**Classroom robot car: product brief**

**Who and why**
- A regional school authority is tendering for an educational robot car for programming lessons. Pupils aged 9 and up drive it, add sensors and see how it works.
- Schools repair the robots themselves over several years.

**Volume and cost**
- 1,000 a year.
- Build cost: at most €45, assembled.

**What it must do**
- Drive at 0.3 m/s or more on a level floor.
- Turn round in a maze lane 300 mm wide.
- Climb a 1-in-10 ramp with 100 g of add-on modules.
- Follow a dark line 20 mm wide on a light floor.
- Sense a wall from 50 mm to 1 m ahead.
- Run for 3 hours of lessons on one charge.
- Recharge within 16 hours, between school days.

**What it must fit**
- Storage space: 210 mm long, 180 mm wide, 110 mm high, with its own sensors plugged in.
- Mass: at most 500 g without add-on modules.
- The schools' sensor modules use eight-contact RJ45 leads. At least two ports stay free.
- Modules and pupils' own parts are fixed with M3 screws, in many possible places.
- Charging and programming through USB type B leads, from computer ports that give 5 V and 0.5 A.

**Use and abuse**
- Indoors, on desks and floors.
- A hand presses on the middle of the top with 30 N.
- A sideways knock of 30 N on a wheel's rim.
- No sharp corners where hands reach.
- Electronics visible, but covered from above.

**Repair**
- Schools can change motors, wheels, sensors and battery with hand tools and no soldering.

The designer's answer:

**Turning in a 300 mm lane**

The lane settles the running gear. A steered front axle needs room to swing round and a linkage to pay for. Four driven wheels can spin on the spot, but they scrub sideways and need two more motors. I take two driven wheels on one axle and a free ball ahead of them, at y = 83.5 mm with the axle at y = 0. Opposite wheel speeds turn the robot about the middle of the axle. The farthest point is the front corner, 48.4 mm out and 119 mm ahead, so it sweeps a circle of 2 × √(48.4² + 119²) = 257 mm.

With modules the robot weighs about 0.58 kg. A 1-in-10 ramp takes 0.58 × 9.81 × 0.1 = 0.57 N, and rolling at an assumed 5 % takes 0.28 N. On 68 mm wheels that is 0.85 / 2 × 0.034 = 0.014 N·m each. The common plastic 48:1 gearmotor gives about 0.02 N·m lasting and 0.05 N·m at stall. Metal gearmotors would be tougher, but the cost aim rules them out. If modules on the nose leave only half the weight on the drive wheels, rubber at a friction of 0.5 still grips with 1.4 N.

The motors turn the wheels at about 120 rpm from 3.7 V, so they run straight from one lithium cell: 2 rev/s × π × 0.068 = 0.43 m/s unloaded. Near the end of a charge, at 3.2 V and with rolling drag, I expect about 0.33 m/s.

**One folded sheet**

A moulded body would need a tool. At perhaps €15,000, that is €15 a robot in the first year, a third of the build cost. A laser-cut and folded blank needs none, and its module holes cost only cutting and drilling time. The blank holds about 51 cm³ of metal, or 137 g in aluminium. In 1 mm steel it would weigh about 210 g and take the robot from 471 g to some 545 g, over the limit. I choose 5052-H32, 1.9 mm thick, which folds well, with a white powder coat.

The box is 121.5 × 96.8 mm, with its deck 50 mm above the floor. Each gearmotor lies against the inside of a skirt, motor forward, on two M3 screws. The gearbox ends at 45.2 mm and the deck's bend begins at 46.1 mm, so the gearbox sits on flat metal. Outside, the screw heads leave 1 mm to the wheel rims.

Wings ahead of the wheels, front brackets and rear fins are folded or cut from the same blank. With the deck they offer 160 accessory holes, cut at 3.3 mm so that M3 still passes after coating. The wings stay inside the width over the tyres.

**Where the electronics go**

Between the gearboxes there are only 52 mm, and a board with five RJ45 jacks, USB, switch and motor sockets needs more. I put a 90 × 100 mm board above the deck on 25 mm aluminium posts. On 15 mm posts above it sits a smoked acrylic cover, 2.5 mm thick, with a tongue at the front that reaches over the sensors' boards. The sides stay open, so the board can be seen and the sockets reached. A closed housing would hide what pupils should see. The two push buttons lie under the cover and need a pencil from behind.

The average load is about 2.5 W. One 18650 cell of 2.9 Ah holds 3.7 × 2.9 = 10.7 Wh, or some 4 hours. Its holder hangs under the controller, soldered and screwed to it, and clears the deck by 2.7 mm. On the deck it would need a battery lead. The price is that a cell change means lifting the controller.

Charging takes 0.24 A and the logic up to 0.26 A, which together fill the 0.5 A port. Each motor has its own bridge, rated 1.8 A against 0.7 A at stall and 1.3 A on a reversal. A cut-out rests both bridges when a wheel is held.

**Looking ahead and down**

A bought ultrasonic module looks forward. It is soldered to a small carrier board whose jack faces rearward over the deck. Two studded spacers clamp the carrier to the front flange and hold a smoked face plate. Against a flat wall the front brackets touch first, 8.6 mm ahead of the transducers.

The line board lies under the front return lip, with two reflective heads 12.4 mm apart. Both fit on a 20 mm line with 3.8 mm from each head's centre to the edge. The same two screws hold the ball caster under this board. They enter blind rivet nuts, because 1.9 mm of aluminium gives fewer than four M3 threads.

Both sensors use flat patch leads from the right-hand ports. The leads loop over the right tyre, about 10 mm beyond it, and run back under the controller. The line sensor's lead drops through the deck's middle left slot. Both motor leads rise through the front left slot to plugs on the left edge, and a tie on each motor takes the pull off its tags.

**Building and mending it**

Rivet nuts and lower posts go on first, then the gearmotors from below, the line board with its caster, and the distance sensor with its face plate. The leads are fed through before the controller comes down with its cell. The upper posts clamp it, the plugs go in, the cover follows, and the wheels are pressed on last.

A motor comes out downwards after its wheel, two screws with their nuts and a plug. For the cell, a school removes the cover and upper posts, pulls the plugs and lifts the board.

**Checking against the brief**

- Size: 182 mm long, 96.5 mm high, 153 mm over the tyres and about 163 mm over the cable loop. Met.
- Mass: about 471 g, as the single pieces add up. That leaves 29 g for the cables, the powder coat and the small parts on the boards. The eight posts round the controller are aluminium and weigh 7 g. In brass they would weigh 22 g and leave only 14 g, which may not be enough. The first robot is to be weighed.
- Lane: 257 mm. Met.
- Speed: 0.33 m/s at the low end by estimate. To be tested.
- Ramp: 0.014 of 0.02 N·m. Met by calculation at a steady speed. With the modules on the rear fins, a sudden start may lift the caster, so that is to be tested. If it does, the controller's program must start the motors gently.
- Run time: about 4 hours at 2.5 W. The average load is to be tested.
- Charging: 2.9 / 0.24 = 12 hours, about 13 with the tail. Met. Modules left plugged in could push the draw past 0.5 A and would then need a wall supply. So the controller cuts the spare ports' 5 V while USB is plugged in; modules work only with the lead out. Programs come in through the same USB type B socket and a serial bridge. Met.
- Line: the spacing fits. The heads look from 9.4 mm, well beyond their best distance of about 2.5 mm, so contrast is to be tested. If it is too weak, the heads must sit lower, on spacers under their board.
- Wall: within the module's usual range of 20 mm to 4 m. To be tested on the robot.
- Ports and holes: three ports free, 160 M3 holes. Met, though 20 of the holes lie over the gearboxes, 16 of them with only 2.9 mm below the deck for a nut.
- Hand on top: the cover sees 30 × 88 / 4 = 660 N·mm on 94 mm³, or 7 MPa, where acrylic bears about 70. The caster takes 10 N and each wheel 10 N. With its share of the weight, that bends the plastic shaft to about 19 MPa, under a third of acetal's strength. Met.
- Wheel knock: 30 N at the rim's edge, 26.2 mm from the axle, is 786 N·mm. Where the shaft's flats begin, the section modulus is about 10 mm³, so the stress is 79 MPa if the steel pin inside carries nothing, against about 65 MPa for acetal. A pin that ends only 2 mm further out can't be counted on there. So a hardened 2 mm pin runs the shaft's full 37 mm: even alone it sees 786 / 0.785 = 1,001 MPa, and steel of 550 HV has a strength of about 1,800 MPa. The order must name that hardness. Met by calculation for the shaft, but this is still the weakest spot and must be tested. The pin may raise the gearmotor's price. The gearmotor is at least a cheap spare.
- Corners: the outer ones of the wings, brackets and fins have radii of 2.5 to 5.5 mm, and edges are tumbled and coated. Hands that lift the robot also reach the return lips and the rear of the brackets' feet, where square corners would be sharp, so those have 2.5 mm too. To be checked by hand.
- Cover: the controller shows through it and from the sides. The distance sensor's boards and the line board's front end stand ahead of the controller, and a cover of the controller's size would leave them open from above. So the tongue, 50 mm wide and 33 mm long, reaches over both and adds about 5 g. Met.
- Repair: every listed item comes off with hand tools, sensors as whole boards. Spare motors are supplied with the long pin and with their leads soldered on. Met, though the cell is slow to reach.
- Cost: not costed. The folded blank, the flat acrylic pieces, the catalogue caster and drives that are special only in their pin serve it. That it stays within €45 isn't shown; parts and assembly must be priced before release.

The long pin must pass its knock test before the robot is released.

design.py (build123d, millimetres) builds the pieces and their assembly, and ends with product, the parts list, where each made piece names the folder of its shop programs. Its other words: bodies: what moves as one, the first standing still; joins: how the copies of a body hold; joints: a tree, each at 0 in the pose drawn; stops: copies that meet at the end of a range; couples: gears, screws, belts and cables; rolls: how it runs on the floor; cables: drawn only; order: each copy with the way it comes from, and how far; show: about six seconds of the product at work; along: threaded on before the wire is fixed; yearly: how many are made in a year; spec: the ratings, loads, sizes and flows of such a product; drives: what moves each axis. Part 1 of 2:

FILE: design.py
"""CircuitPal, a two-wheeled classroom robot. It faces +y, and its axle lies over y = 0."""

import math

from build123d import *


# Chassis: one blank, folded
SHEET, BEND_R = 1.9, 2
FOLD = SHEET + BEND_R
HALF_WIDTH, REAR_Y, FRONT_Y = 48.4, -30, 91.5
DECK_Z, SKIRT_Z, LIP_Z, ARM_Z = 50, 20, 18.8, 45
MIDDLE_Y = (REAR_Y + FRONT_Y) / 2
FLAT_X = HALF_WIDTH - FOLD
FRONT_LIP, REAR_LIP = 13, 10  # depths of the return lips
RELIEF_W, RELIEF_Z, CORNER_FLARE = 2, 25, 1.7
WING_X, WING_REAR, WING_CORNER, WING_FRONT, WING_R = 70.5, 34.5, 74, 93.5, 2.5
WING_HOLE_X, WING_HOLE_Y, WING_PITCH, WING_ROWS = 53, 83.3, 6.3, (8, 7, 7, 6, 6)
NOSE_Y, FOOT_X, BRACKET_R = 119, 31.7, 4
BRACKET_Y, BRACKET_Z, BRACKET_PITCH = 107.4, 34.7, (8, 6.5)
FOOT_HOLES_X = (36, 40.7)
FIN_HEEL_Y, FIN_ANGLE, FIN_R = -45.5, 45, 5.5
FIN_HOLE_Z, FIN_ROWS = 40.4, ((-58.9, 6, 5), (-48.4, 7.5, 3))  # first hole, pitch, count
WINDOW, WINDOW_R, WINDOW_PITCH, WINDOW_Z = 10, 2.5, 15, 33.6
SLOT, SLOT_R, SLOT_PITCH = (10, 15), 2, (35, 30)
GRID_HOLE, GRID_X, GRID_PITCH = 3.3, 35.3, 7.5  # every accessory hole passes an M3 screw once it is coated
END_ROW_PITCH = (5, 105)
M3_CLEAR = 3.4
RIVET_HOLE, RIVET_HEAD, RIVET_BULGE, RIVET_L = 5.1, 5.9, (6.6, 1), 7.6  # M3 blind rivet nuts as set, flush in the front flange and its lip
RIVET_SINK, RIVET_THREAD_FROM = (RIVET_HEAD - RIVET_HOLE) / 2, SHEET + RIVET_BULGE[1]
SHAFT_HOLE, NUB_NOTCH = 16, 4.6  # the notch for the gearbox's nub

# Controller and cover on their posts
BOARD, BOARD_R, BOARD_Y, LAMINATE = (90, 100), 5, 28, 1.6
POST_PITCH, POST_AF, POST_HOLE, POST_THREAD = (78, 88), 4.7, 3.2, 6
LOWER_POST, UPPER_POST, ACRYLIC = 25, 15, 2.5
TONGUE = (50, 33)  # the cover's, over the sensors' boards
BOARD_Z = DECK_Z + LOWER_POST
COVER_Z = BOARD_Z + LAMINATE + UPPER_POST
PORT_X, PORT_Y, PORT_PITCH = 44.8, -27.9, 19.2
USB_Y, SWITCH_Y, MOTOR_SOCKETS_Y = 11.2, 30.5, (25.8, 34.6)
HOLDER_AT, BUZZER_AT, BUTTON_X, BUTTON_Y = (18, 0.5), (0, -41, 0), 21, -13

# Sockets. Each stands on z = 0 with its mouth at y = 0, facing +y; pins are (x, y, hole).
SEAM = 0.2  # width and depth of the seams in their shields
JACK, PLUG_Z = (15.8, 15.8, 13.2), 5.9  # RJ45, IEC 60603-7
JACK_FLAP, JACK_WINDOW, JACK_FINGER, JACK_NOTCH = (4.2, 6), (1, 2), (0.6, 2.6), (8, 1.2)
JACK_WIRE, JACK_WIRE_FROM, JACK_WIRE_PITCH = (0.45, 0.6), 3, 1.016
JACK_PINS = [(JACK_WIRE_PITCH * (k - 3.5), -8 - 1.78 * (k % 2), 0.89) for k in range(8)]
JACK_PINS += [(s * x, y, d) for x, y, d in ((6.35, -5.46, 3.25), (8.13, -8.89, 1.57)) for s in (-1, 1)]
UPRIGHT_JACK, UPRIGHT_FLAP, UPRIGHT_TAB = (15.6, 16, 16.5), (9, 4.3), (2.9, 1.6)
UPRIGHT_PINS = [(1.27 * (3.5 - k), -4.58 - 2.54 * (k % 2), 0.9) for k in range(8)] + [(s * 5.715, 1.77, 3.45) for s in (-1, 1)]
PLUG, PLUG_IN, PLUG_OUT, PLUG_PLAY = (11.7, 6.6), 12.5, 2.8, 0.2
LATCH_W, LATCH_TAIL_W, LATCH_T, LATCH_LIP, LATCH_CATCH = 6, 3.2, 0.8, 1.5, 0.5
LATCH_STEP, LATCH_ROOM = 5.3, 6.7
BOOT_L, BOOT_RIBS, BOOT_PITCH, BOOT_GAP = 10.8, 3, 2.4, 0.8
USB = (12, 16.5, 10.9)  # USB 2.0 type B
USB_SEAM = [(-1, 10), (-2.5, 7.4), (-4, 7.4), (-4.5, 8.8), (-6, 8.8), (-6.5, 7.4), (-8, 7.4), (-9.5, 10)]  # y and z on each side
USB_WINDOWS, USB_WINDOW, USB_BEAD, USB_FLAP = [(-10.5, 8), (-10.5, 2.8), (-13.8, 5.5)], 1.7, (6, 1.2), 4.4
USB_PINS = [(s * x, y, d) for x, y, d in ((1.25, -15, 0.92), (1.25, -13, 0.92), (6.02, -10.29, 2.33)) for s in (-1, 1)]
XH, XH_PLUG, XH_IN, XH_OUT, XH_GRIP = (7.4, 7, 6.1), (5.8, 4.1), 5, 2.8, 0.04  # JST XH, two poles
XH_PINS = [(s * 1.25, -7.6, 1) for s in (-1, 1)]
SWITCH, KNOB, SWITCH_THROW = (12.7, 6, 6.5), (4, 5.5, 4), 4
SWITCH_WINDOW, SWITCH_FRAME = (2.6, 1.8), 0.5
SWITCH_PINS = [(4.7 * k, -8.3, 1.5) for k in (-1, 0, 1)]
BUZZER, BUZZER_PINS = (12, 9.5), [(s * 3.8, 0, 1) for s in (-1, 1)]
BUTTON, PLUNGER, BUTTON_TRAVEL = (4.5, 3.2), (2.4, 5), 0.3  # width and height
PIN_TAIL = 3

# Cell and its holder, which hangs under the controller
CELL_D, CELL_L, CELL_DROP, CELL_BAY = 18.4, 65, 11.3, 18.7
HOLDER, HOLDER_ROOM, HOLDER_WALL_H, HOLDER_BARB = (20.9, 77.7, 21.3), 69, 15.3, 0.5
HOLDER_SCOOP, HOLDER_SCOOP_H = 46, 7.9
HOLDER_PANEL, HOLDER_PANEL_X, HOLDER_SLOT = (4.7, 0.4), 6.6, (2, 8, 0.8)
HOLDER_SCREW_Y, HOLDER_SCREW_L, HOLDER_SCREW_DROP, SUNK_HEAD = 27.8, 4, 1.9, (5.5, 1.65)  # in the holder's own two holes, under the cell
SUNK_HEAD_LAND = SUNK_HEAD[1] - (SUNK_HEAD[0] - 3) / 2
SOLDER_NUT, SOLDER_PILOT, SOLDER_NUT_HOLE = (6, 1), (4.2, 1.4), 4.4  # diameter and height; they end below the board's top
SOLDER_NUT_L = SOLDER_NUT[1] + SOLDER_PILOT[1]
HOLDER_PAD = (18, 46, SOLDER_NUT[1])  # foam tape between the nuts keeps the holder from rocking
CONTACT_Y, CONTACT_T, CONTACT_W, CONTACT_TAIL, CONTACT_HOLE, CONTACT_PRESS = 36.45, 0.3, 5, 3.5, 1.57, 0.3

# Distance sensor
FACE, FACE_R, FACE_Z, CARRIER_T, FACE_SPACER = (48, 39), 6, 52.8, 1.2, 10
FACE_SCREW_X, FACE_SCREW_DROP, FACE_STUD = 13.8, 13.5, 8
EYE_D, EYE_L, EYE_PITCH, EYE_RISE, EYE_PLAY = 16, 12, 26.5, 7.6, 0.8
EYE_MOUTH, EYE_WALL = 13, 0.4
SONAR, SONAR_STAND = (45, 20, 1.2), 4.5
CHIP, CHIP_PITCH, CHIP_RISE = (4, 9, 1.5), 15, 2.5
BUMPER_D = 6  # rubber behind the module's outer chips
SONAR_PINS = [(2.54 * (k - 1.5), -1.2, 1) for k in range(4)]
UPRIGHT_RISE = 9.3
CARRIER_Y = FRONT_Y + CARRIER_T

# Line sensor and caster
LINE_BOARD, LINE_R, LINE_Y, LINE_WASHER = (24, 50), 2, 83, (7, 0.8)
SPARE_HOLE_X, SPARE_HOLE_Y = 8, 8.5
LINE_Z = LIP_Z - LINE_WASHER[1] - LAMINATE
HEAD, HEAD_X, HEAD_Y, LENS_D, LENS_PITCH = (5.8, 10.2, 7), 6.2, 19, 2.9, 3.5
HEAD_PINS = [(s * 1.27, t * 2.75, 1) for s in (-1, 1) for t in (-1, 1)] + [(s * 1.9, 0, 2.5) for s in (-1, 1)]
CASTER_Y, CASTER_SCREW_X, CASTER_FLANGE = 83.5, 9, 2
BALL_D, BALL_PLAY, CAGE_R, FINGER_W, FINGER_TIP_Z, FINGER_BARB = 12.7, 0.1, 8.6, 4.6, 2.2, 0.4

# Wheels, bought with the gearmotors. The axis is z, and the spokes lie toward +z
TYRE_R, TYRE_W, TYRE_WALL, TRACK = 34, 25.4, 2, 128
TREAD_DEPTH, TREAD_COUNT, SHOULDER_R = 0.9, 25, 2.5
BLOCK_L, CHEVRON, CHEVRON_RISE, SHOULDER_BLOCK = 5.7, (0.65, 5.4), 2.9, (6.9, 10.8)
RIM_W, FLANGE_R, FLANGE_T, SEAT_R, SEAT_W, WELL_R = 24.4, 26.2, 1.5, 24.3, 2.5, 23.6
LIP_R, LIP_DEPTH, BARREL_R = 23, 3, 21.8
SPOKES, SPOKE_BACK, SPOKE_FACE, SPOKE_TIP_W, VALLEY_R, VALLEY_FILLET = 5, 4, 11, 5.8, 10.3, 3.5
RIM_WALL, RIM_DRAFT, RIM_FILLET = 1.5, 1.5, 0.5
SPOKE_CORE = ((10, 4.3), (21.5, 1.7))  # radius and half width of the pocket behind a spoke
CUP_R, CAP_R, CAP_H, DIMPLE_D, DIMPLE_R, PIP_D, PIP_R = 9, 4.7, 1.8, 2.4, 14.8, 1.4, 6.4
HUB_D, HUB_END, HUB_CORE, HUB_DRAFT = 8.8, -16.2, 3.4, 0.5
CRUSH_RIB, CRUSH_PITCH, CRUSH_L, CRUSH = 0.6, 2, 7, 0.16  # six ribs in the bore; the shaft's end crushes each by CRUSH
GUSSET_T, GUSSET_H, GUSSET_R = 1.2, 8, 9.5  # one behind each spoke
SPOKE_TURN = {"left": 150, "right": 100}  # one spoke, from +y toward +z
TREAD_TURN = {"left": 1, "right": 5}

BOX_W, BOX_T, BOX_REAR, BOX_FRONT, BOX_R, BOX_WALL = 22.4, 18.6, -11.2, 25.8, 4, 1.4
NECK_END, NECK_T, LUG_Y, LUG = 37, 16.8, 31, (4, 2)
BOLT_Y, BOLT_PITCH, BOLT_HOLE, BOLT_PAD = 20.6, 17.5, 3.1, 2
CASE_SCREW, CASE_SCREW_AT = (1.8, 12), (5.5, 23.4)
NUB_D, TAB, PIN_D, RUNNING = 4, (5, 2.8), 2, 0.06
SHAFT_D, SHAFT_FLATS, SHAFT_END, FLATS_FROM = 5.4, 3.7, 18.5, 10.3
MODULE, BACKLASH, PROFILE_SHIFT = 0.5, 0.12, {8: 0.3, 9: 0.4, 15: 0.2, 30: -0.2, 36: -0.4}
MOTOR_TEETH, CROWN_TEETH, PINION_TEETH, WHEEL_TEETH, LAST_TEETH, OUTPUT_TEETH = 8, 24, 15, 30, 9, 36  # 3 x 2 x 2 x 4 = 48
LAYSHAFT_Y = MODULE * (PINION_TEETH + WHEEL_TEETH) / 2
GEAR_LEVELS, GEAR_GAP = (-3.9, -2.8, -1, 1.2, 2.8, 4.7, 7.4), 0.1
MOTOR_D, MOTOR_FLATS, CAN_L, CAP_L, CAN_WALL, NOSE, TAIL = 20, 15, 20, 5, 0.5, (6, 1.6), (9, 2)  # size 130
ROTOR_D, ROTOR_L, AIR_GAP, MOTOR_SHAFT = 12.4, 9, 0.4, 9.8
TAG_X, TAG_Z, STRAP_W, STRAP_T = 5.8, -10, 8, 0.6
MOTOR_END = BOX_FRONT + CAN_L + CAP_L
GEARBOX_X = HALF_WIDTH - SHEET - BOX_T / 2

# Cables
FLAT_T, FLAT_STRANDS = 1.7, 4
LEAD_D, LEAD_LAY = 1.4, 14
TIE_W, TIE_T, TIE_HEAD, TIE_FROM = 2.5, 0.9, (4.5, 3.5), 17  # a tie takes the pull of the leads off each motor's tags
LEAD_Z = -(MOTOR_FLATS + LEAD_D) / 2

LOW = (Align.CENTER, Align.CENTER, Align.MIN)
HIGH = (Align.CENTER, Align.CENTER, Align.MAX)
BEHIND = (Align.CENTER, Align.MAX, Align.MIN)


def forward(y):
    """The plane across the robot at y. Its normal is +y, its x is -x and its y is +z."""
    return Plane((0, y, 0), x_dir=(-1, 0, 0), z_dir=(0, 1, 0))


def corner_at(sketch, *points):
    return [sketch.vertices().sort_by_distance(p)[0] for p in points]


def grid(centre, pitch, count):
    return [(centre[0] + p.position.X, centre[1] + p.position.Y) for p in GridLocations(*pitch, *count).local_locations]


# Holes of the chassis, face by face: (u, v, diameter)
POSTS = grid((0, BOARD_Y), POST_PITCH, (2, 2))
SLOTS = grid((0, MIDDLE_Y), SLOT_PITCH, (2, 3))
WINDOWS = grid((0, WINDOW_Z), (WINDOW_PITCH, 0), (3, 1))
DECK_HOLES = [(*p, GRID_HOLE) for s in (-1, 1) for p in grid((s * GRID_X, MIDDLE_Y), (GRID_PITCH, GRID_PITCH), (2, 9))]
DECK_HOLES += [(*p, GRID_HOLE) for p in grid((0, MIDDLE_Y), END_ROW_PITCH, (5, 2))] + [(*p, M3_CLEAR) for p in POSTS]
FIN_COS, FIN_SIN = math.cos(math.radians(FIN_ANGLE)), math.sin(math.radians(FIN_ANGLE))
FIN_TIP_Y = FIN_HEEL_Y - (ARM_Z - SKIRT_Z) * FIN_COS / FIN_SIN
SKIRT_HOLES = [(*p, GRID_HOLE) for p in grid((BRACKET_Y, BRACKET_Z), BRACKET_PITCH, (3, 3))]
SKIRT_HOLES += [(y + k * pitch * FIN_COS, FIN_HOLE_Z - k * pitch * FIN_SIN, GRID_HOLE) for y, pitch, count in FIN_ROWS for k in range(count)]
BOLT_HOLES = [(*p, M3_CLEAR) for p in grid((BOLT_Y, TYRE_R), (0, BOLT_PITCH), (1, 2))]
WING_HOLES = [(WING_HOLE_X + i * WING_PITCH / 2, WING_HOLE_Y - (i / 2 + k) * WING_PITCH, GRID_HOLE) for i, count in enumerate(WING_ROWS) for k in range(count)]
FOOT_HOLES = [(x, BRACKET_Y + k * BRACKET_PITCH[0], GRID_HOLE) for x in FOOT_HOLES_X for k in (-1, 0, 1)]
FRONT_HOLES = [(s * FACE_SCREW_X, FACE_Z - FACE_SCREW_DROP, RIVET_HOLE) for s in (-1, 1)]
LIP_HOLES = [(s * CASTER_SCREW_X, CASTER_Y, RIVET_HOLE) for s in (-1, 1)]
RIVET_SEATS = [Location(forward(FRONT_Y)) * Pos(x, z) for x, z, _ in FRONT_HOLES] + [Location((x, y, LIP_Z), (180, 0, 0)) for x, y, _ in LIP_HOLES]


def pierce(holes):
    """Takes round holes out of the sketch being drawn."""
    for d in {d for *_, d in holes}:
        with Locations(*[(u, v) for u, v, size in holes if size == d]):
            Circle(d / 2, mode=Mode.SUBTRACT)


def fold(plane, centre, quadrant, length):
    """A bend of 90 degrees about centre, in the quadrant that begins at that angle."""
    with BuildSketch(plane) as section:
        with Locations(Location(centre, quadrant)):
            Circle(FOLD)
            Circle(BEND_R, mode=Mode.SUBTRACT)
            Rectangle(FOLD, FOLD, align=Align.MIN, mode=Mode.INTERSECT)
    return Solid.extrude(section.sketch.face(), plane.z_dir * length)


def corner_relief(y, way):
    """The slanted end of a skirt's bend, which half closes the box's corner."""
    with BuildPart() as relief:
        for angle in range(-18, 109, 18):
            plane = Plane((FLAT_X, y, DECK_Z - FOLD), x_dir=Vector(0, 0, 1).rotate(Axis.Y, angle), z_dir=Vector(way, 0, 0).rotate(Axis.Y, angle))
            with BuildSketch(plane):
                start = -CORNER_FLARE * angle / 90
                Polygon((BEND_R / 2, start), (BEND_R / 2, -FOLD), (FOLD + 1, -FOLD), (FOLD + 1, start), align=None)
        loft()
    return relief.part


def make_chassis():
    top, low, hem = DECK_Z - FOLD, SKIRT_Z + FOLD, LIP_Z + FOLD
    rear, front, foot_rear = REAR_Y + FOLD, FRONT_Y - FOLD, WING_FRONT + RELIEF_W
    wing_root = HALF_WIDTH + BEND_R
    corner_reliefs = [corner_relief(front, 1), corner_relief(rear, -1)]
    with BuildPart() as chassis:
        # Right skirt, with its fin and front bracket
        with BuildSketch(Plane.YZ.offset(HALF_WIDTH)) as skirt:
            Polygon((rear - CORNER_FLARE, top), (rear - CORNER_FLARE, ARM_Z), (FIN_TIP_Y, ARM_Z), (FIN_HEEL_Y, SKIRT_Z), (WING_REAR, SKIRT_Z), (WING_REAR, low),
                    (NOSE_Y, low), (NOSE_Y, ARM_Z), (front + CORNER_FLARE, ARM_Z), (front + CORNER_FLARE, top), align=None)
            fillet(corner_at(skirt, (FIN_TIP_Y, ARM_Z), (FIN_HEEL_Y, SKIRT_Z)), FIN_R)
            fillet(corner_at(skirt, (NOSE_Y, ARM_Z)), BRACKET_R)
            with Locations((WING_REAR - RELIEF_W, RELIEF_Z), (WING_FRONT, RELIEF_Z)):
                Rectangle(RELIEF_W, RELIEF_Z, align=(Align.MIN, Align.MAX), mode=Mode.SUBTRACT)
            pierce(SKIRT_HOLES + BOLT_HOLES + [(0, TYRE_R, SHAFT_HOLE)])
            with Locations((LAYSHAFT_Y / 2, TYRE_R)):
                SlotCenterToCenter(LAYSHAFT_Y, NUB_NOTCH, mode=Mode.SUBTRACT)
        extrude(amount=SHEET, dir=(-1, 0, 0))
        add(fold(Plane.XZ.offset(-front - CORNER_FLARE), (FLAT_X, top), 0, front - rear + 2 * CORNER_FLARE).cut(*corner_reliefs))
        # Wing, folded out, and the bracket's foot, folded in
        add(fold(Plane.XZ.offset(-WING_FRONT), (wing_root, low), 180, WING_FRONT - WING_REAR))
        add(fold(Plane.XZ.offset(-NOSE_Y), (FLAT_X, low), 270, NOSE_Y - foot_rear))
        with BuildSketch(Plane.XY.offset(SKIRT_Z)) as shelves:
            Polygon((wing_root, WING_REAR), (WING_X, WING_REAR), (WING_X, WING_CORNER), (wing_root, WING_FRONT), align=None)
            with Locations((FOOT_X, foot_rear)):
                Rectangle(FLAT_X - FOOT_X, NOSE_Y - foot_rear, align=Align.MIN)
            fillet(corner_at(shelves, (WING_X, WING_REAR), (WING_X, WING_CORNER), (FOOT_X, foot_rear)), WING_R)
            fillet(corner_at(shelves, (FOOT_X, NOSE_Y)), BRACKET_R)
            pierce(WING_HOLES + FOOT_HOLES)
        extrude(amount=SHEET, dir=(0, 0, 1))
        mirror(about=Plane.YZ)
        # Deck
        with BuildSketch(Plane.XY.offset(DECK_Z)):
            with Locations((0, MIDDLE_Y)):
                Rectangle(2 * FLAT_X, front - rear)
            with Locations(*SLOTS):
                RectangleRounded(*SLOT, SLOT_R, mode=Mode.SUBTRACT)
            pierce(DECK_HOLES)
        extrude(amount=-SHEET)
        # End flanges and their return lips
        for centre, quadrant in (((front, top), 0), ((rear, top), 90), ((rear, hem), 180), ((front, hem), 270)):
            add(fold(Plane.YZ.offset(-FLAT_X), centre, quadrant, 2 * FLAT_X))
        with BuildSketch(forward(FRONT_Y)):
            with Locations((0, (top + hem) / 2)):
                Rectangle(2 * FLAT_X, top - hem)
            pierce(FRONT_HOLES)
        extrude(amount=-SHEET)
        with BuildSketch(forward(REAR_Y)):
            with Locations((0, (top + hem) / 2)):
                Rectangle(2 * FLAT_X, top - hem)
            with Locations(*WINDOWS):
                RectangleRounded(WINDOW, WINDOW, WINDOW_R, mode=Mode.SUBTRACT)
        extrude(amount=SHEET)
        with BuildSketch(Plane.XY.offset(LIP_Z)) as lips:
            with Locations((0, front)):
                Rectangle(2 * FLAT_X, FRONT_LIP - FOLD, align=(Align.CENTER, Align.MAX))
            with Locations((0, rear)):
                Rectangle(2 * FLAT_X, REAR_LIP - FOLD, align=(Align.CENTER, Align.MIN))
            fillet(corner_at(lips, *[(s * FLAT_X, y) for s in (-1, 1) for y in (FRONT_Y - FRONT_LIP, REAR_Y + REAR_LIP)]), WING_R)
            pierce(LIP_HOLES)
        extrude(amount=SHEET)
        with Locations(*RIVET_SEATS):
            Cone(RIVET_HOLE / 2, RIVET_HEAD / 2, RIVET_SINK, align=HIGH, mode=Mode.SUBTRACT)
    return chassis.part


# Where the sockets stand on their boards: (x, y, turn)
JACKS_AT = [(s * PORT_X, PORT_Y + k * PORT_PITCH, -90 * s) for s, count in ((1, 2), (-1, 3)) for k in range(count)]
USB_AT, SWITCH_AT = (PORT_X, USB_Y, -90), (PORT_X, SWITCH_Y, -90)
MOTOR_SOCKETS_AT = [(-PORT_X, y, 90) for y in MOTOR_SOCKETS_Y]
BUTTONS_AT = [(s * BUTTON_X, BUTTON_Y, 0) for s in (1, -1)]
LINE_JACK_AT = (0, -LINE_BOARD[1] / 2, 180)
HEADS_AT = [(s * HEAD_X, HEAD_Y, 0) for s in (-1, 1)]
UPRIGHT_AT = (0, UPRIGHT_RISE, 0)

BOARD_HOLES = [(*p, POST_HOLE) for p in grid((0, 0), POST_PITCH, (2, 2))]
HOLDER_FIXINGS = [(0, s * HOLDER_SCREW_Y) for s in (-1, 1)]
FACE_HOLES = [(s * FACE_SCREW_X, -FACE_SCREW_DROP, POST_HOLE) for s in (-1, 1)]
EYE_HOLES = [(s * EYE_PITCH / 2, EYE_RISE, EYE_D + EYE_PLAY) for s in (-1, 1)]
LINE_HOLES = [(s * CASTER_SCREW_X, CASTER_Y - LINE_Y, POST_HOLE) for s in (-1, 1)]
SPARE_HOLES = [(s * SPARE_HOLE_X, SPARE_HOLE_Y, POST_HOLE) for s in (-1, 1)]


def seat(at, z=0):
    return Location((at[0], at[1], z), at[2])


def pin_holes(pins, *places):
    return [(*tuple((seat(at) * Pos(x, y)).position)[:2], d) for at in places for x, y, d in pins]


def plate(size, radius, thickness, holes):
    with BuildPart() as part:
        with BuildSketch():
            RectangleRounded(*size, radius)
            pierce(holes)
        extrude(amount=thickness)
    return part.part


def make_cover():
    wide, long = TONGUE
    front = BOARD[1] / 2
    with BuildPart() as cover:
        with BuildSketch() as outline:
            RectangleRounded(*BOARD, BOARD_R)
            with Locations((0, front)):
                Rectangle(wide, 2 * long)
            fillet(corner_at(outline, *[(s * wide / 2, y) for s in (-1, 1) for y in (front, front + long)]), BOARD_R)
            pierce([(x, y, M3_CLEAR) for x, y, _ in BOARD_HOLES])
        extrude(amount=ACRYLIC)
    return cover.part


def make_face_plate():
    return plate(FACE, FACE_R, ACRYLIC, [(x, y, M3_CLEAR) for x, y, _ in FACE_HOLES] + EYE_HOLES)


def make_controller():
    contacts = [(HOLDER_AT[0], HOLDER_AT[1] + s * CONTACT_Y, CONTACT_HOLE) for s in (-1, 1)]
    nuts = [(HOLDER_AT[0] + x, HOLDER_AT[1] + y, SOLDER_NUT_HOLE) for x, y in HOLDER_FIXINGS]
    sockets = pin_holes(JACK_PINS, *JACKS_AT) + pin_holes(USB_PINS, USB_AT) + pin_holes(SWITCH_PINS, SWITCH_AT) + pin_holes(XH_PINS, *MOTOR_SOCKETS_AT)
    return plate(BOARD, BOARD_R, LAMINATE, BOARD_HOLES + sockets + contacts + nuts + pin_holes(BUZZER_PINS, BUZZER_AT))


def make_carrier():
    return plate(FACE, FACE_R, CARRIER_T, FACE_HOLES + SONAR_PINS + pin_holes(UPRIGHT_PINS, UPRIGHT_AT))


def make_line_board():
    return plate(LINE_BOARD, LINE_R, LAMINATE, LINE_HOLES + SPARE_HOLES + pin_holes(JACK_PINS, LINE_JACK_AT) + pin_holes(HEAD_PINS, *HEADS_AT))


def shaft_section(more=0):
    """The gearmotor's shaft: 5.4 across, with flats 3.7 apart."""
    with BuildSketch() as section:
        Circle((SHAFT_D + more) / 2)
        Rectangle(SHAFT_FLATS + more, 2 * SHAFT_D, mode=Mode.INTERSECT)
    return section.sketch


def make_rim():
    half, slope = RIM_W / 2, math.tan(math.radians(RIM_DRAFT))
    flange, bead = half - FLANGE_T, half - FLANGE_T - SEAT_W
    floor, shaft_end = SPOKE_BACK + RIM_WALL, GEARBOX_X + SHAFT_END - TRACK / 2
    ramp, lean = 3 * (SEAT_R - WELL_R), (FLANGE_R - SEAT_R) * slope
    with BuildPart() as gussets:
        with BuildSketch(Plane.XY.offset(SPOKE_BACK)):
            with PolarLocations(HUB_CORE, SPOKES):
                Rectangle(GUSSET_R, GUSSET_T, align=(Align.MIN, Align.CENTER))
        extrude(amount=-GUSSET_H, taper=HUB_DRAFT)
        with Locations((0, 0, SPOKE_BACK)):
            Cone(HUB_D / 2 + RIM_FILLET, GUSSET_R, GUSSET_H, align=HIGH, mode=Mode.INTERSECT)
    with BuildPart() as rim:
        # Star of five spokes, cored from behind
        with BuildSketch(Plane.XY.offset(SPOKE_BACK)) as star:
            tip = (LIP_R + WELL_R) / 2
            ray = [(tip, -SPOKE_TIP_W / 2), (tip, SPOKE_TIP_W / 2), Vector(VALLEY_R, 0).rotate(Axis.Z, 180 / SPOKES)]
            Polygon(*[Vector(p).rotate(Axis.Z, 360 * k / SPOKES) for k in range(SPOKES) for p in ray], align=None)
            fillet(star.vertices().sort_by_distance((0, 0))[:SPOKES], VALLEY_FILLET)
        extrude(amount=SPOKE_FACE - SPOKE_BACK, taper=RIM_DRAFT)
        with BuildSketch(Plane.XY.offset(SPOKE_BACK)) as pockets:
            with PolarLocations(0, SPOKES):
                Polygon(*[(r, -w) for r, w in SPOKE_CORE], *SPOKE_CORE[::-1], align=None)
            fillet(pockets.vertices(), RIM_WALL / 2)
        extrude(amount=SPOKE_FACE - SPOKE_BACK - RIM_WALL, taper=RIM_DRAFT, mode=Mode.SUBTRACT)
        fillet(rim.edges().group_by(Axis.Z)[-2], RIM_FILLET)
        with Locations((0, 0, SPOKE_FACE)), PolarLocations(DIMPLE_R, SPOKES):
            Cone(DIMPLE_D / 4, DIMPLE_D / 2, DIMPLE_D / 4, align=HIGH, mode=Mode.SUBTRACT)
        # Barrel, with a seat and a flange for each bead
        with BuildSketch(Plane.XZ) as barrel:
            outside = [(WELL_R, bead - ramp), (SEAT_R, bead), (SEAT_R, flange), (FLANGE_R, flange + lean), (FLANGE_R, half)]
            inside = [(LIP_R, half), (LIP_R - LIP_DEPTH * slope, half - LIP_DEPTH), (BARREL_R + (half - LIP_DEPTH - SPOKE_BACK) * slope, half - LIP_DEPTH),
                      (BARREL_R, SPOKE_BACK), (BARREL_R + (half + SPOKE_BACK) * slope, -half)]
            Polygon(*[(r, -z) for r, z in outside[::-1]], *outside, *inside, align=None)
            fillet(corner_at(barrel, (SEAT_R, flange), (SEAT_R, -flange), inside[1]), RIM_FILLET)
        revolve(axis=Axis.Z)
        fillet(rim.edges(Select.NEW).filter_by(lambda e: e.bounding_box().size.Z > LIP_DEPTH), RIM_FILLET)
        # Centre cup, with its cap and four pips
        with Locations((0, 0, floor)):
            Cone(CUP_R - 4 * slope * (SPOKE_FACE - floor), CUP_R, SPOKE_FACE - floor, align=LOW, mode=Mode.SUBTRACT)
            Cone(CAP_R + 2 * CAP_H * slope, CAP_R, CAP_H, align=LOW)
            with PolarLocations(PIP_R, 4):
                Cone(PIP_D / 2, PIP_D / 3, PIP_D / 2, align=LOW)
        fillet([e for e in rim.edges().filter_by(GeomType.CIRCLE).filter_by_position(Axis.Z, floor - 0.01, floor + 0.01) if e.radius > CAP_R], RIM_FILLET)
        # Hub: driven by the shaft's flats, held by its ribs and stopped by the shaft's end
        with Locations((0, 0, HUB_END)):
            Cone(HUB_D / 2 - (SPOKE_BACK - HUB_END) * slope / 2, HUB_D / 2, SPOKE_BACK - HUB_END, align=LOW)
        fillet(rim.edges().sort_by_distance((0, 0, SPOKE_BACK)).filter_by_position(Axis.Z, SPOKE_BACK - 0.01, SPOKE_BACK + 0.01)[0], 2 * RIM_FILLET)
        add(gussets.part)
        fillet([e for e in rim.edges(Select.NEW) if e.length > 1.2 * GUSSET_T], RIM_FILLET)
        mouth = shaft_section(2 * (shaft_end - HUB_END) * math.tan(math.radians(HUB_DRAFT)))
        extrude(Pos(0, 0, HUB_END) * mouth, amount=shaft_end - HUB_END, taper=HUB_DRAFT, mode=Mode.SUBTRACT)
        chamfer(rim.faces().sort_by(Axis.Z)[0].inner_wires()[0].edges(), 0.4)
        with BuildSketch(Plane.XY.offset(shaft_end)):
            beyond = 2 * (CRUSH_RIB - CRUSH)
            with Locations(*grid((0, 0), (SHAFT_FLATS + beyond, CRUSH_PITCH), (2, 2)), *grid((0, 0), (0, SHAFT_D + beyond), (1, 2))):
                RegularPolygon(CRUSH_RIB, 4)
        extrude(amount=-CRUSH_L, taper=HUB_DRAFT)
        with Locations((0, 0, shaft_end)):
            Cone(HUB_CORE / 2, HUB_CORE / 2 - (floor - shaft_end) * slope / 2, floor - shaft_end, align=LOW, mode=Mode.SUBTRACT)
    return rim.part


def tyre_section(radius, half_width, edge_r, bore):
    """A crowned section with round shoulders, from the bore out to radius."""
    with BuildSketch() as section:
        with Locations(Rot(0, 0, 180)):
            Circle(radius)
        with Locations((bore, 0)):
            Rectangle(radius, 2 * half_width, align=(Align.MIN, Align.CENTER), mode=Mode.INTERSECT)
        fillet(section.vertices().group_by(Axis.X)[-1], edge_r)
    return section.sketch


def make_tyre():
    half, base, flange = TYRE_W / 2, TYRE_R - TREAD_DEPTH, RIM_W / 2 - FLANGE_T
    bore, wall_foot = SEAT_R, FLANGE_R + RUNNING
    with BuildPart() as tread:
        # Each pitch has two chevron blocks and two shoulder blocks
        with BuildSketch(Plane.YZ.offset(base - 2 * TYRE_WALL)):
            for s in (-1, 1):
                (a, b), (c, d) = [(s * near, s * far) for near, far in (CHEVRON, SHOULDER_BLOCK)]
                start = -(BLOCK_L + CHEVRON_RISE) / 2
                Polygon((start, b), (start + BLOCK_L, b), (-start, a), (start + CHEVRON_RISE, a), align=None)
                with Locations((start + BLOCK_L / 2, (c + d) / 2)):
                    Rectangle(BLOCK_L, abs(d - c))
        extrude(amount=3 * TYRE_WALL, dir=(1, 0, 0))
        revolve(Plane.XZ * tyre_section(TYRE_R, half, SHOULDER_R, wall_foot), Axis.Z, mode=Mode.INTERSECT)
    with BuildPart() as tyre:
        revolve(Plane.XZ * tyre_section(base, half, SHOULDER_R, wall_foot), Axis.Z)
        fillet(tyre.edges().filter_by(GeomType.CIRCLE).filter_by(lambda e: abs(e.radius - wall_foot) < 0.01), half - RIM_W / 2)
        with PolarLocations(0, TREAD_COUNT):
            add(tread.part)
        # Beads, which lie on the rim's seats behind its flanges
        with BuildSketch(Plane.XZ) as beads:
            with Locations((bore, 0)):
                Rectangle(wall_foot + TYRE_WALL / 2 - bore, 2 * flange, align=(Align.MIN, Align.CENTER))
            fillet(beads.vertices().group_by(Axis.X)[0], RIM_FILLET)
        revolve(axis=Axis.Z)
        with BuildSketch(Plane.XZ) as room:
            add(tyre_section(base - TYRE_WALL, half - TYRE_WALL, SHOULDER_R - TYRE_WALL, wall_foot + TYRE_WALL))
            Polygon((bore - 1, TYRE_WALL - flange), (wall_foot, TYRE_WALL - flange), (wall_foot + TYRE_WALL, TYRE_WALL - half),
                    (wall_foot + TYRE_WALL, half - TYRE_WALL), (wall_foot, flange - TYRE_WALL), (bore - 1, flange - TYRE_WALL), align=None)
        revolve(axis=Axis.Z, mode=Mode.SUBTRACT)
    return tyre.part


def motor_section(less=0):
    with BuildSketch() as section:
        Circle(MOTOR_D / 2 - less)
        Rectangle(MOTOR_D, MOTOR_FLATS - 2 * less, mode=Mode.INTERSECT)
    return section.sketch


def gearbox_half(side):
    """The half toward the wheel (1) or the one toward the robot's middle (-1)."""
    half, inner, way = BOX_T / 2, BOX_T / 2 - BOX_WALL, (0, 0, side)
    bolts = [(s * BOLT_PITCH / 2, BOLT_Y) for s in (-1, 1)]
    screws = [(s * CASE_SCREW_AT[0], CASE_SCREW_AT[1]) for s in (-1, 1)]
    with BuildPart() as case:
        with BuildSketch() as outline:
            with Locations((0, BOX_REAR)):
                Rectangle(BOX_W, BOX_FRONT - BOX_REAR, align=(Align.CENTER, Align.MIN))
            fillet(outline.vertices().group_by(Axis.Y)[0], BOX_R)
        extrude(amount=half, dir=way)
        with BuildSketch():
            offset(outline.sketch, -BOX_WALL)
            with Locations(*bolts):
                Circle(BOLT_HOLE / 2 + BOX_WALL, mode=Mode.SUBTRACT)
            with Locations(*screws):
                Circle(CASE_SCREW[0] / 2 + BOX_WALL, mode=Mode.SUBTRACT)
        extrude(amount=inner, dir=way, mode=Mode.SUBTRACT)
        # Neck round the motor, with the strap's lug
        with BuildSketch(forward(BOX_FRONT)):
            Circle(BOX_W / 2)
            with Locations((0, side * NECK_T / 4)):
                Rectangle(BOX_W, NECK_T / 2, mode=Mode.INTERSECT)
            add(motor_section(), mode=Mode.SUBTRACT)
        extrude(amount=NECK_END - BOX_FRONT)
        with Locations(forward(BOX_FRONT)):
            Cylinder(NOSE[0] / 2, 2 * BOX_WALL, align=HIGH, mode=Mode.SUBTRACT)
        with Locations((0, LUG_Y, side * (NECK_T / 2 + STRAP_T / 2))):
            Box(*LUG, 1.5 * STRAP_T)
        with BuildSketch():
            with Locations((0, BOX_REAR - TAB[0] / 2)):
                Rectangle(TAB[0], TAB[0])
                Circle(TAB[1] / 2, mode=Mode.SUBTRACT)
        extrude(amount=TAB[1] / 2, dir=way)
        if side > 0:
            with Locations((0, LAYSHAFT_Y, half)):
                Cylinder(NUB_D / 2, SHEET, align=LOW)
        else:
            with Locations((0, BOX_FRONT, -half)):
                Box(BOX_W, 2 * (BOX_FRONT - BOLT_Y) - BOX_WALL, BOLT_PAD, align=(Align.CENTER, Align.MAX, Align.MAX))
            with Locations(*[(*p, -CASE_SCREW[1] / 2) for p in screws]):
                Cylinder(CASE_SCREW[0] - 0.2, half, align=HIGH, mode=Mode.SUBTRACT)
        Cylinder((SHAFT_D + RUNNING) / 2, 2 * BOX_T, mode=Mode.SUBTRACT)
        with Locations(*bolts):
            Cylinder(BOLT_HOLE / 2, 2 * BOX_T, mode=Mode.SUBTRACT)
        with Locations(*screws):
            Cylinder(CASE_SCREW[0] / 2, CASE_SCREW[1] + 2, mode=Mode.SUBTRACT)
        with Locations((0, LAYSHAFT_Y)):
            Cylinder(PIN_D / 2, BOX_T - 1, mode=Mode.SUBTRACT)
    return case.part


def make_gearbox_outer_half():
    return gearbox_half(1)


def make_gearbox_inner_half():
    return gearbox_half(-1)


def make_gearbox_screw():
    d, length = CASE_SCREW
    with BuildPart() as screw:
        Cylinder(d / 2, length, align=HIGH)
        Cylinder(d - 0.3, d * 0.7, align=LOW)
        with Locations((0, 0, d * 0.7)), PolarLocations(0, 2, angular_range=180):
            Box(d, d / 4, d / 3, align=HIGH, mode=Mode.SUBTRACT)
    return screw.part


def gear(teeth, turn=0):
    """Involute teeth at 20 degrees. A tooth points to +y, or that many pitches past it."""
    shift, pressure = PROFILE_SHIFT[teeth], math.radians(20)
    pitch = MODULE * teeth / 2
    base, tip, root = pitch * math.cos(pressure), pitch + MODULE * (0.95 + shift), pitch - MODULE * (1.25 - shift)
    thick = MODULE * (math.pi / 2 + 2 * shift * math.tan(pressure)) - BACKLASH / 2

    def flank(r, k, hand):
        roll = math.acos(min(base / r, 1))
        angle = thick / (2 * pitch) + math.tan(pressure) - pressure - math.tan(roll) + roll
        return Vector(0, r).rotate(Axis.Z, 360 * (k + turn) / teeth + hand * math.degrees(angle))

    radii = (root, (max(base, root) + tip) / 2, tip)
    with BuildSketch() as outline:
        with BuildLine():
            for k in range(teeth):
                ThreePointArc(*[flank(r, k, -1) for r in radii])
                Line(flank(tip, k, -1), flank(tip, k, 1))
                ThreePointArc(*[flank(r, k, 1) for r in radii[::-1]])
                Line(flank(root, k, 1), flank(root, k + 1, -1))
        make_face()
    return outline.sketch


def make_crown_gear():
    back, face, _, _, top, _, _ = GEAR_LEVELS
    inner, outer, height = MODULE * CROWN_TEETH / 2 - 0.1, MODULE * (CROWN_TEETH / 2 + 1.8), 1.9 * MODULE
    with BuildPart() as crown:
        with Locations((0, 0, back)):
            Cylinder(outer + 0.1, face - back, align=LOW)
            Cylinder(PIN_D, BOX_T / 2 - BOX_WALL + back - GEAR_GAP, align=HIGH)
        with BuildPart(mode=Mode.PRIVATE) as tooth:
            with BuildSketch(Plane.YZ.offset(inner)):
                with Locations((0, face)):
                    Trapezoid(1.5 * MODULE, height, 76, align=(Align.CENTER, Align.MIN))
            extrude(amount=outer - inner)
        with PolarLocations(0, CROWN_TEETH, start_angle=180 / CROWN_TEETH):
            add(tooth.part)
        extrude(Pos(0, 0, face) * gear(PINION_TEETH), amount=top - face - GEAR_GAP, dir=(0, 0, 1))
        Cylinder((PIN_D + RUNNING) / 2, BOX_T, mode=Mode.SUBTRACT)
    return crown.part


def compound_gear(levels, pinion_teeth, turn):
    low, step, top = levels
    with BuildPart() as wheel:
        extrude(Pos(0, 0, low) * gear(WHEEL_TEETH, turn), amount=step - low, dir=(0, 0, 1))
        extrude(Pos(0, 0, step) * gear(pinion_teeth), amount=top - step, dir=(0, 0, 1))
        Cylinder((PIN_D + RUNNING) / 2, BOX_T, mode=Mode.SUBTRACT)
    return wheel.part


def make_second_gear():
    return compound_gear((GEAR_LEVELS[2], GEAR_LEVELS[3], GEAR_LEVELS[5]), PINION_TEETH, 0)


def make_third_gear():
    return compound_gear((GEAR_LEVELS[4], GEAR_LEVELS[5] - GEAR_GAP, BOX_T / 2 - BOX_WALL - GEAR_GAP), LAST_TEETH, 0.5)


def half_shaft(start, teeth=0):
    """One end of the output shaft, from start outward, fast on the steel pin."""
    collar = BOX_T / 2 - BOX_WALL - GEAR_GAP
    with BuildPart() as shaft:
        with Locations((0, 0, start)):
            Cylinder(SHAFT_D / 2 + 0.8, collar - start, align=LOW)
            Cylinder(SHAFT_D / 2, FLATS_FROM - start, align=LOW)
        extrude(Pos(0, 0, FLATS_FROM) * shaft_section(), amount=SHAFT_END - FLATS_FROM)
        chamfer(shaft.faces().sort_by(Axis.Z)[-1].edges(), 0.3)
        if teeth:
            extrude(Pos(0, 0, start) * gear(teeth), amount=GEAR_LEVELS[6] - start, dir=(0, 0, 1))
        Cylinder(PIN_D / 2, 2 * SHAFT_END, mode=Mode.SUBTRACT)
    return shaft.part


def make_output_gear():
    return half_shaft(GEAR_LEVELS[5] + GEAR_GAP, OUTPUT_TEETH)


def make_output_stub():
    return half_shaft(GEAR_GAP - GEAR_LEVELS[2])


def steel_pin(length):
    with BuildPart() as pin:
        Cylinder(PIN_D / 2, length)
        chamfer(pin.edges().filter_by(GeomType.CIRCLE), 0.2)
    return pin.part


def make_output_pin():
    return steel_pin(2 * SHAFT_END)


def make_gear_pin():
    return steel_pin(BOX_T - 1)


def make_motor_can():
    with BuildPart() as can:
        extrude(motor_section(), amount=CAN_L)
        extrude(Pos(0, 0, CAN_WALL) * motor_section(CAN_WALL), amount=CAN_L, mode=Mode.SUBTRACT)
        Cylinder(NOSE[0] / 2, NOSE[1], align=HIGH)
        Cylinder((PIN_D + RUNNING) / 2, CAN_L, mode=Mode.SUBTRACT)
    return can.part


def make_motor_magnet():
    with BuildPart() as magnet:
        with BuildSketch(Plane.XY.offset(3)):
            add(motor_section(CAN_WALL))
            Circle(ROTOR_D / 2 + AIR_GAP, mode=Mode.SUBTRACT)
            with Locations((MOTOR_D / 6, 0)):
                Rectangle(MOTOR_D, MOTOR_D, align=(Align.MIN, Align.CENTER), mode=Mode.INTERSECT)
        extrude(amount=ROTOR_L + 3)
    return magnet.part


def make_motor_end_cap():
    with BuildPart() as cap:
        extrude(Pos(0, 0, CAN_L) * motor_section(), amount=CAP_L)
        extrude(Pos(0, 0, CAN_L) * motor_section(3 * CAN_WALL), amount=CAP_L - 1, mode=Mode.SUBTRACT)
        with Locations((0, 0, CAN_L + CAP_L)):
            Cylinder(TAIL[0] / 2, TAIL[1], align=LOW)
            Cylinder((PIN_D + RUNNING) / 2, 2 * CAP_L, mode=Mode.SUBTRACT)
        # Two solder tags, and the brushes that run from them to the commutator
        for s in (-1, 1):
            with Locations((s * TAG_X, TAG_Z, CAN_L + CAP_L / 2)):
                Box(1.6, -TAG_Z - MOTOR_FLATS / 2 + 1, 0.4, align=(Align.CENTER, Align.MIN, Align.CENTER))
            with Locations((s * (PIN_D + RUNNING), 1, CAN_L + CAP_L / 2)):
                Box(0.3, MOTOR_FLATS / 2, 1.5, align=(Align.CENTER, Align.MAX, Align.CENTER))
    return cap.part


def make_motor_rotor():
    stack = 4.5
    with BuildPart() as rotor:
        with BuildSketch(Plane.XY.offset(stack)):
            Circle(ROTOR_D / 2)
            with PolarLocations(ROTOR_D / 2, 3, start_angle=60):
                Rectangle(ROTOR_D / 2, 1.4, mode=Mode.SUBTRACT)
        extrude(amount=ROTOR_L)
        with Locations((0, 0, stack + ROTOR_L / 2)), PolarLocations(ROTOR_D / 4 + 0.3, 3):
            Box(3, 4.4, ROTOR_L + 4)  # windings
        with Locations((0, 0, -MOTOR_SHAFT)):
            Cylinder(PIN_D / 2, MOTOR_SHAFT + CAN_L + CAP_L + TAIL[1] + 0.8, align=LOW)
        with Locations((0, 0, CAN_L + CAP_L - 1 - GEAR_GAP)):
            Cylinder(PIN_D - 0.1, CAP_L + 1, align=HIGH)  # commutator
        with Locations((0, 0, CAN_WALL + GEAR_GAP)):
            Cylinder(PIN_D - 0.1, stack, align=LOW)  # thrust sleeve
    return rotor.part


def make_motor_pinion():
    with BuildPart() as pinion:
        extrude(Pos(0, 0, -MOTOR_SHAFT) * gear(MOTOR_TEETH), amount=4.5, dir=(0, 0, 1))
        Cylinder(PIN_D / 2, 2 * MOTOR_SHAFT, mode=Mode.SUBTRACT)
    return pinion.part


def make_motor_strap():
    start = LUG_Y - 2 * LUG[1]
    with BuildPart() as strap:
        with Locations((0, start, 0)):
            Box(STRAP_W, MOTOR_END + STRAP_T - start, NECK_T + 2 * STRAP_T, align=(Align.CENTER, Align.MIN, Align.CENTER))
            Box(STRAP_W, MOTOR_END - start, NECK_T, align=(Align.CENTER, Align.MIN, Align.CENTER), mode=Mode.SUBTRACT)
        with Locations(forward(MOTOR_END)):
            Cylinder(TAIL[0] / 2 + 2, STRAP_T, align=LOW)
            Cylinder(TAIL[0] / 2 + GEAR_GAP, STRAP_T, align=LOW, mode=Mode.SUBTRACT)
        with Locations((0, LUG_Y)):
            Box(*LUG, BOX_T, mode=Mode.SUBTRACT)
    return strap.part


def make_lead_tie():
    """It goes round the can, under the strap on the wheel's side and over strap and leads on the other."""
    over = NECK_T / 2 + STRAP_T
    with BuildSketch() as bundle:
        add(motor_section())
        shoulder = [(TAG_X + LEAD_D / 3, -over), (MOTOR_D / 2 * math.cos(math.radians(30)), -MOTOR_D / 4)]
        Polygon(*shoulder, *[(-x, y) for x, y in shoulder[::-1]], align=None)
    with BuildPart() as tie:
        with BuildSketch(Plane.XY.offset(TIE_FROM)):
            offset(bundle.sketch, TIE_T)
            add(bundle.sketch, mode=Mode.SUBTRACT)
        extrude(amount=TIE_W)
        with Locations((0, -over, TIE_FROM + TIE_W / 2)):
            Box(TIE_HEAD[0], TIE_HEAD[1], TIE_HEAD[0], align=(Align.CENTER, Align.MAX, Align.CENTER))
    return tie.part


def legs(pins):
    """Pins and pegs below a part, each a little under its hole."""
    for x, y, hole in pins:
        with Locations((x, y)):
            Cylinder((hole - (0.1 if hole > 2.4 else 0.3)) / 2, PIN_TAIL, align=HIGH)


def seam(*points):
    """A narrow line through the points, for a sketch."""
    with BuildSketch() as line:
        for a, b in zip(map(Vector, points), map(Vector, points[1:])):
            with Locations(Location((a + b) / 2, math.degrees(math.atan2((b - a).Y, (b - a).X)))):
                Rectangle((b - a).length + SEAM, SEAM)
    return line.sketch

def sink_sides(sketch, wide):
    """Sinks a sketch in y and z into both sides of the socket being built."""
    for x in (-wide / 2, wide / 2):
        extrude(Plane.YZ.offset(x) * sketch, amount=SEAM, both=True, mode=Mode.SUBTRACT)


def contact_wires(more=0):
    """The eight contacts on the floor of a jack, or with some more, the plug's grooves for them."""
    with BuildSketch(Plane.XZ.offset(JACK_WIRE_FROM - more)) as ends:
        with Locations((0, -(PLUG[1] + PLUG_PLAY) / 2)), GridLocations(JACK_WIRE_PITCH, 0, 8, 1):
            Rectangle(JACK_WIRE[0] + more, JACK_WIRE[1] + more, align=(Align.CENTER, Align.MIN))
    return [Solid.extrude(end, (0, JACK_WIRE_FROM - more - PLUG_IN, 0)) for end in ends.sketch.faces()]


def plug_room():
    """The room for an RJ45 plug that enters along -y with its latch up; the lip at the mouth catches the latch."""
    wide, high = PLUG[0] + PLUG_PLAY, PLUG[1] + PLUG_PLAY
    wires = contact_wires()
    with BuildPart() as room:
        Box(wide, PLUG_IN, high, align=(Align.CENTER, Align.MAX, Align.CENTER))
        Box(LATCH_W + PLUG_PLAY, PLUG_IN, LATCH_STEP, align=BEHIND)
        Box(LATCH_TAIL_W + 4 * PLUG_PLAY, PLUG_IN, LATCH_ROOM, align=BEHIND)
        with Locations((0, -LATCH_LIP)):
            Box(LATCH_W + PLUG_PLAY, PLUG_IN - LATCH_LIP, LATCH_ROOM, align=BEHIND)
        add(wires, mode=Mode.SUBTRACT)
        # Slits beside the two fingers of the shield
        with GridLocations(wide, 0, 2, 1), Locations((0, 0, -JACK_FINGER[1] / 2), (0, 0, JACK_FINGER[1] / 2)):
            Box(2 * JACK_FINGER[0], JACK_WIRE_FROM, SEAM, align=(Align.CENTER, Align.MAX, Align.CENTER))
    return room.part


def make_jack():
    wide, deep, high = JACK
    room, flap = Pos(0, 0, PLUG_Z) * plug_room(), JACK_FLAP[0] - deep
    flap_edge = seam((flap, 0), (flap, JACK_FLAP[1]), (-deep, JACK_FLAP[1]))
    with BuildPart() as jack:
        Box(*JACK, align=BEHIND)
        fillet(jack.edges().filter_by(Axis.Y).group_by(Axis.Z)[-1], 0.5)
        add(room, mode=Mode.SUBTRACT)
        # The back of the shield has two beads and a notch, and a flap with a latch window folds round each side
        with BuildSketch(Plane.XZ.offset(deep)):
            with Locations((0, high / 2)), GridLocations(0, high / 2.5, 1, 2):
                SlotOverall(wide - 4, 1.2)
        extrude(amount=0.25)
        with Locations((0, -deep)):
            Box(JACK_NOTCH[0], 2 * SEAM, JACK_NOTCH[1], align=LOW, mode=Mode.SUBTRACT)
        with BuildSketch(mode=Mode.PRIVATE) as side:
            add(flap_edge)
            with Locations(((flap - deep) / 2, JACK_FLAP[1] / 2)):
                Rectangle(*JACK_WINDOW)
        sink_sides(side.sketch, wide)
        legs(JACK_PINS)
    return jack.part


UPRIGHT_MOUTH = Location(Plane((0, -1, UPRIGHT_JACK[2]), x_dir=(-1, 0, 0), z_dir=(0, 1, 0)))


def make_upright_jack():
    wide, long, high = UPRIGHT_JACK
    room, tip, slant = UPRIGHT_MOUTH * plug_room(), UPRIGHT_FLAP[0] / 2, (long - UPRIGHT_FLAP[0]) / 2 - 1
    fold_z, tab_y = high - UPRIGHT_FLAP[1], 2 * UPRIGHT_TAB[1] - long / 2
    seams = [seam((-tip - slant, fold_z + slant), (-tip, fold_z), (tip, fold_z), (tip + slant, fold_z + slant)), seam((0.7 - long / 2, 1), (tab_y, 1), (tab_y, fold_z - 1))]
    with BuildPart() as jack:
        Box(*UPRIGHT_JACK, align=LOW)
        fillet(jack.edges().filter_by(Axis.Z), 0.5)
        add(room, mode=Mode.SUBTRACT)
        # The shield's face folds down over each side, and a latch window closes its seam
        with BuildSketch(mode=Mode.PRIVATE) as side:
            add(seams)
            with Locations((tab_y - UPRIGHT_TAB[1], 2)):
                Rectangle(*UPRIGHT_TAB[::-1], align=(Align.CENTER, Align.MIN))
        sink_sides(side.sketch, wide)
        legs(UPRIGHT_PINS)
    return jack.part


def make_plug():
    wide, high = PLUG
    root, shoulder, tip = -PLUG_IN + 0.5, -LATCH_LIP - PLUG_PLAY / 2, 6.5
    catch = LATCH_STEP + LATCH_CATCH
    rise = catch + (tip - shoulder) * (catch - high / 2) / (shoulder - root)
    grooves = contact_wires(PLUG_PLAY)
    with BuildPart() as plug:
        with Locations((0, -PLUG_IN)):
            Box(wide, PLUG_IN + PLUG_OUT, high, align=(Align.CENTER, Align.MIN, Align.CENTER))
        chamfer(plug.faces().sort_by(Axis.Y)[0].edges(), 0.4)
        add(grooves, mode=Mode.SUBTRACT)
        for (y0, z0), (y1, z1), width in (((root, high / 2), (shoulder, catch), LATCH_W), ((shoulder, catch), (tip, rise), LATCH_TAIL_W)):
            with BuildSketch(Plane.YZ):
                Polygon((y0, z0 - LATCH_T), (y1, z1 - LATCH_T), (y1, z1), (y0, z0), align=None)
            extrude(amount=width / 2, both=True)
    return plug.part


def make_boot():
    wide, high = PLUG
    with BuildPart() as boot:
        with BuildSketch(forward(PLUG_OUT)):
            RectangleRounded(wide, high, 0.8)
        extrude(amount=BOOT_L, taper=2)
        for k in range(1, BOOT_RIBS + 1):
            with BuildSketch(forward(PLUG_OUT + BOOT_L - k * BOOT_PITCH)):
                Rectangle(2 * wide, 2 * high)
                Rectangle(2 * wide, FLAT_T / 2, mode=Mode.SUBTRACT)
                Rectangle(FLAT_STRANDS * FLAT_T + 1, FLAT_T + 1, mode=Mode.SUBTRACT)
            extrude(amount=BOOT_GAP, mode=Mode.SUBTRACT)
    return boot.part


def make_usb_socket():
    wide, deep, high = USB
    seams = [seam(*USB_SEAM), seam((USB_FLAP - deep, 0), (USB_FLAP - deep, USB_SEAM[0][1]))]
    with BuildPart() as socket:
        Box(*USB, align=BEHIND)
        fillet(socket.edges().filter_by(Axis.Y).group_by(Axis.Z)[-1], 0.6)
        with BuildSketch(Plane.XZ) as mouth:
            with Locations((0, high / 2 + 0.3)):
                Rectangle(8.45, 7.78)
                chamfer(mouth.vertices().group_by(Axis.Y)[-1], 1.6)
                RectangleRounded(5.6, 3.2, 0.4, mode=Mode.SUBTRACT)
        extrude(amount=8.9, mode=Mode.SUBTRACT)
        # Each side has a toothed seam, the edge of the back's flap and three windows; the back has two beads
        with BuildSketch(mode=Mode.PRIVATE) as side:
            add(seams)
            with Locations(*USB_WINDOWS):
                Rectangle(USB_WINDOW, USB_WINDOW)
        sink_sides(side.sketch, wide)
        with BuildSketch(Plane.XZ.offset(deep)):
            with Locations((0, high / 2)), GridLocations(0, high / 3, 1, 2):
                SlotOverall(*USB_BEAD)
        extrude(amount=0.25)
        legs(USB_PINS)
    return socket.part


def bent_legs(pins, back, height):
    """Pins that leave a body's back and turn down into the board."""
    for x, y, hole in pins:
        side = hole / 2
        with Locations((x, y - side / 2, height)):
            Box(side, -back - y + side, side, align=(Align.CENTER, Align.MIN, Align.MAX))
            Box(side, side, height + PIN_TAIL, align=(Align.CENTER, Align.MIN, Align.MAX))


def make_motor_socket():
    with BuildPart() as socket:
        Box(*XH, align=BEHIND)
        with Locations((0, 0, XH[2] / 2)):
            Box(XH_PLUG[0] - XH_GRIP, XH_IN, XH_PLUG[1] - XH_GRIP, align=(Align.CENTER, Align.MAX, Align.CENTER), mode=Mode.SUBTRACT)
            with GridLocations(XH_PLUG[0] - 2, 0, 2, 1):
                Box(1, XH_IN - 1, XH[2], align=BEHIND, mode=Mode.SUBTRACT)
        bent_legs(XH_PINS, XH[1], XH[2] / 2)
    return socket.part


def make_motor_plug():
    with BuildPart() as plug:
        with Locations((0, -XH_IN)):
            Box(XH_PLUG[0], XH_IN + XH_OUT, XH_PLUG[1], align=(Align.CENTER, Align.MIN, Align.CENTER))
        chamfer(plug.faces().sort_by(Axis.Y)[0].edges(), 0.3)
        with Locations((0, XH_OUT, 0.5)):
            Box(XH[0], 0.8, XH_PLUG[1] + 1, align=(Align.CENTER, Align.MAX, Align.CENTER))
        with Locations((0, 1 - XH_IN, XH_PLUG[1] / 2)), GridLocations(XH_PLUG[0] - 2, 0, 2, 1):
            Box(0.8, XH_IN + 1, 0.7, align=(Align.CENTER, Align.MIN, Align.MIN))  # keys
        with Locations(*[(x, XH_OUT) for x, _, _ in XH_PINS]):
            Box(1.9, 2, 2.4, align=(Align.CENTER, Align.MAX, Align.CENTER), mode=Mode.SUBTRACT)
    return plug.part


def make_switch():
    with BuildPart() as switch:
        Box(*SWITCH, align=BEHIND)
        with Locations((0, 0, SWITCH[2] / 2)):
            Box(KNOB[0] + SWITCH_THROW, SWITCH[1] - 1, KNOB[2] + GEAR_GAP, align=(Align.CENTER, Align.MAX, Align.CENTER), mode=Mode.SUBTRACT)
            with Locations((0, -0.5)):
                Box(KNOB[0] + SWITCH_THROW, SWITCH[1] - 1.5, KNOB[2] + 1 + GEAR_GAP, align=(Align.CENTER, Align.MAX, Align.CENTER), mode=Mode.SUBTRACT)
        # The steel frame ends at the front's edge, and has two windows in its top
        with Locations((0, -SWITCH_FRAME)), GridLocations(SWITCH[0], 0, 2, 1):
            Box(2 * SEAM, SWITCH[1], SWITCH[2] - SEAM, align=BEHIND, mode=Mode.SUBTRACT)
        with Locations((0, -SWITCH[1] + SWITCH_WINDOW[1], SWITCH[2])), GridLocations(SWITCH[0] / 2, 0, 2, 1):
            Box(*SWITCH_WINDOW, SEAM, align=HIGH, mode=Mode.SUBTRACT)
        bent_legs(SWITCH_PINS, SWITCH[1], SWITCH[2] / 2 + 0.5)
    return switch.part


def make_switch_knob():
    with BuildPart() as knob:
        with Locations((0, KNOB[1])):
            Box(KNOB[0], KNOB[1] + 1, KNOB[2], align=(Align.CENTER, Align.MAX, Align.CENTER))
            with GridLocations(1, 0, 3, 1):
                Cylinder(0.25, KNOB[2], mode=Mode.SUBTRACT)
        with Locations((0, -0.5 - GEAR_GAP / 2)):
            Box(KNOB[0], SWITCH[1] - 1.5 - GEAR_GAP / 2, KNOB[2] + 1, align=(Align.CENTER, Align.MAX, Align.CENTER))
    return knob.part


def make_cell():
    with BuildPart() as cell:
        Cylinder(CELL_D / 2, CELL_L - 1.2, align=LOW)
        fillet(cell.edges().filter_by(GeomType.CIRCLE), 0.5)
        Cylinder(3.3, CELL_L, align=LOW)
    return cell.part


def make_cell_contact():
    """A strip that is soldered in the board and bows against the cell's end."""
    wall, touch = HOLDER_ROOM / 2 - CONTACT_T, CELL_L / 2 - CONTACT_PRESS
    line = [(CONTACT_Y - CONTACT_T / 2, CONTACT_TAIL), (CONTACT_Y - CONTACT_T / 2, -3), (wall, -3), (wall, -5), (touch, 1 - CELL_DROP), (touch, -1 - CELL_DROP), (wall - 0.5, -6 - CELL_DROP)]
    with BuildPart() as contact:
        with BuildSketch(Plane.YZ):
            Polygon(*line, *[(y + CONTACT_T, z - CONTACT_T * (z == -3)) for y, z in line[::-1]], align=None)
        extrude(amount=CONTACT_W / 2, both=True)
        with Locations((0, CONTACT_Y, -1)), GridLocations(CONTACT_W + 1.2, 0, 2, 1):
            Box(CONTACT_W, 1, 2 * CONTACT_TAIL, align=LOW, mode=Mode.SUBTRACT)
    return contact.part
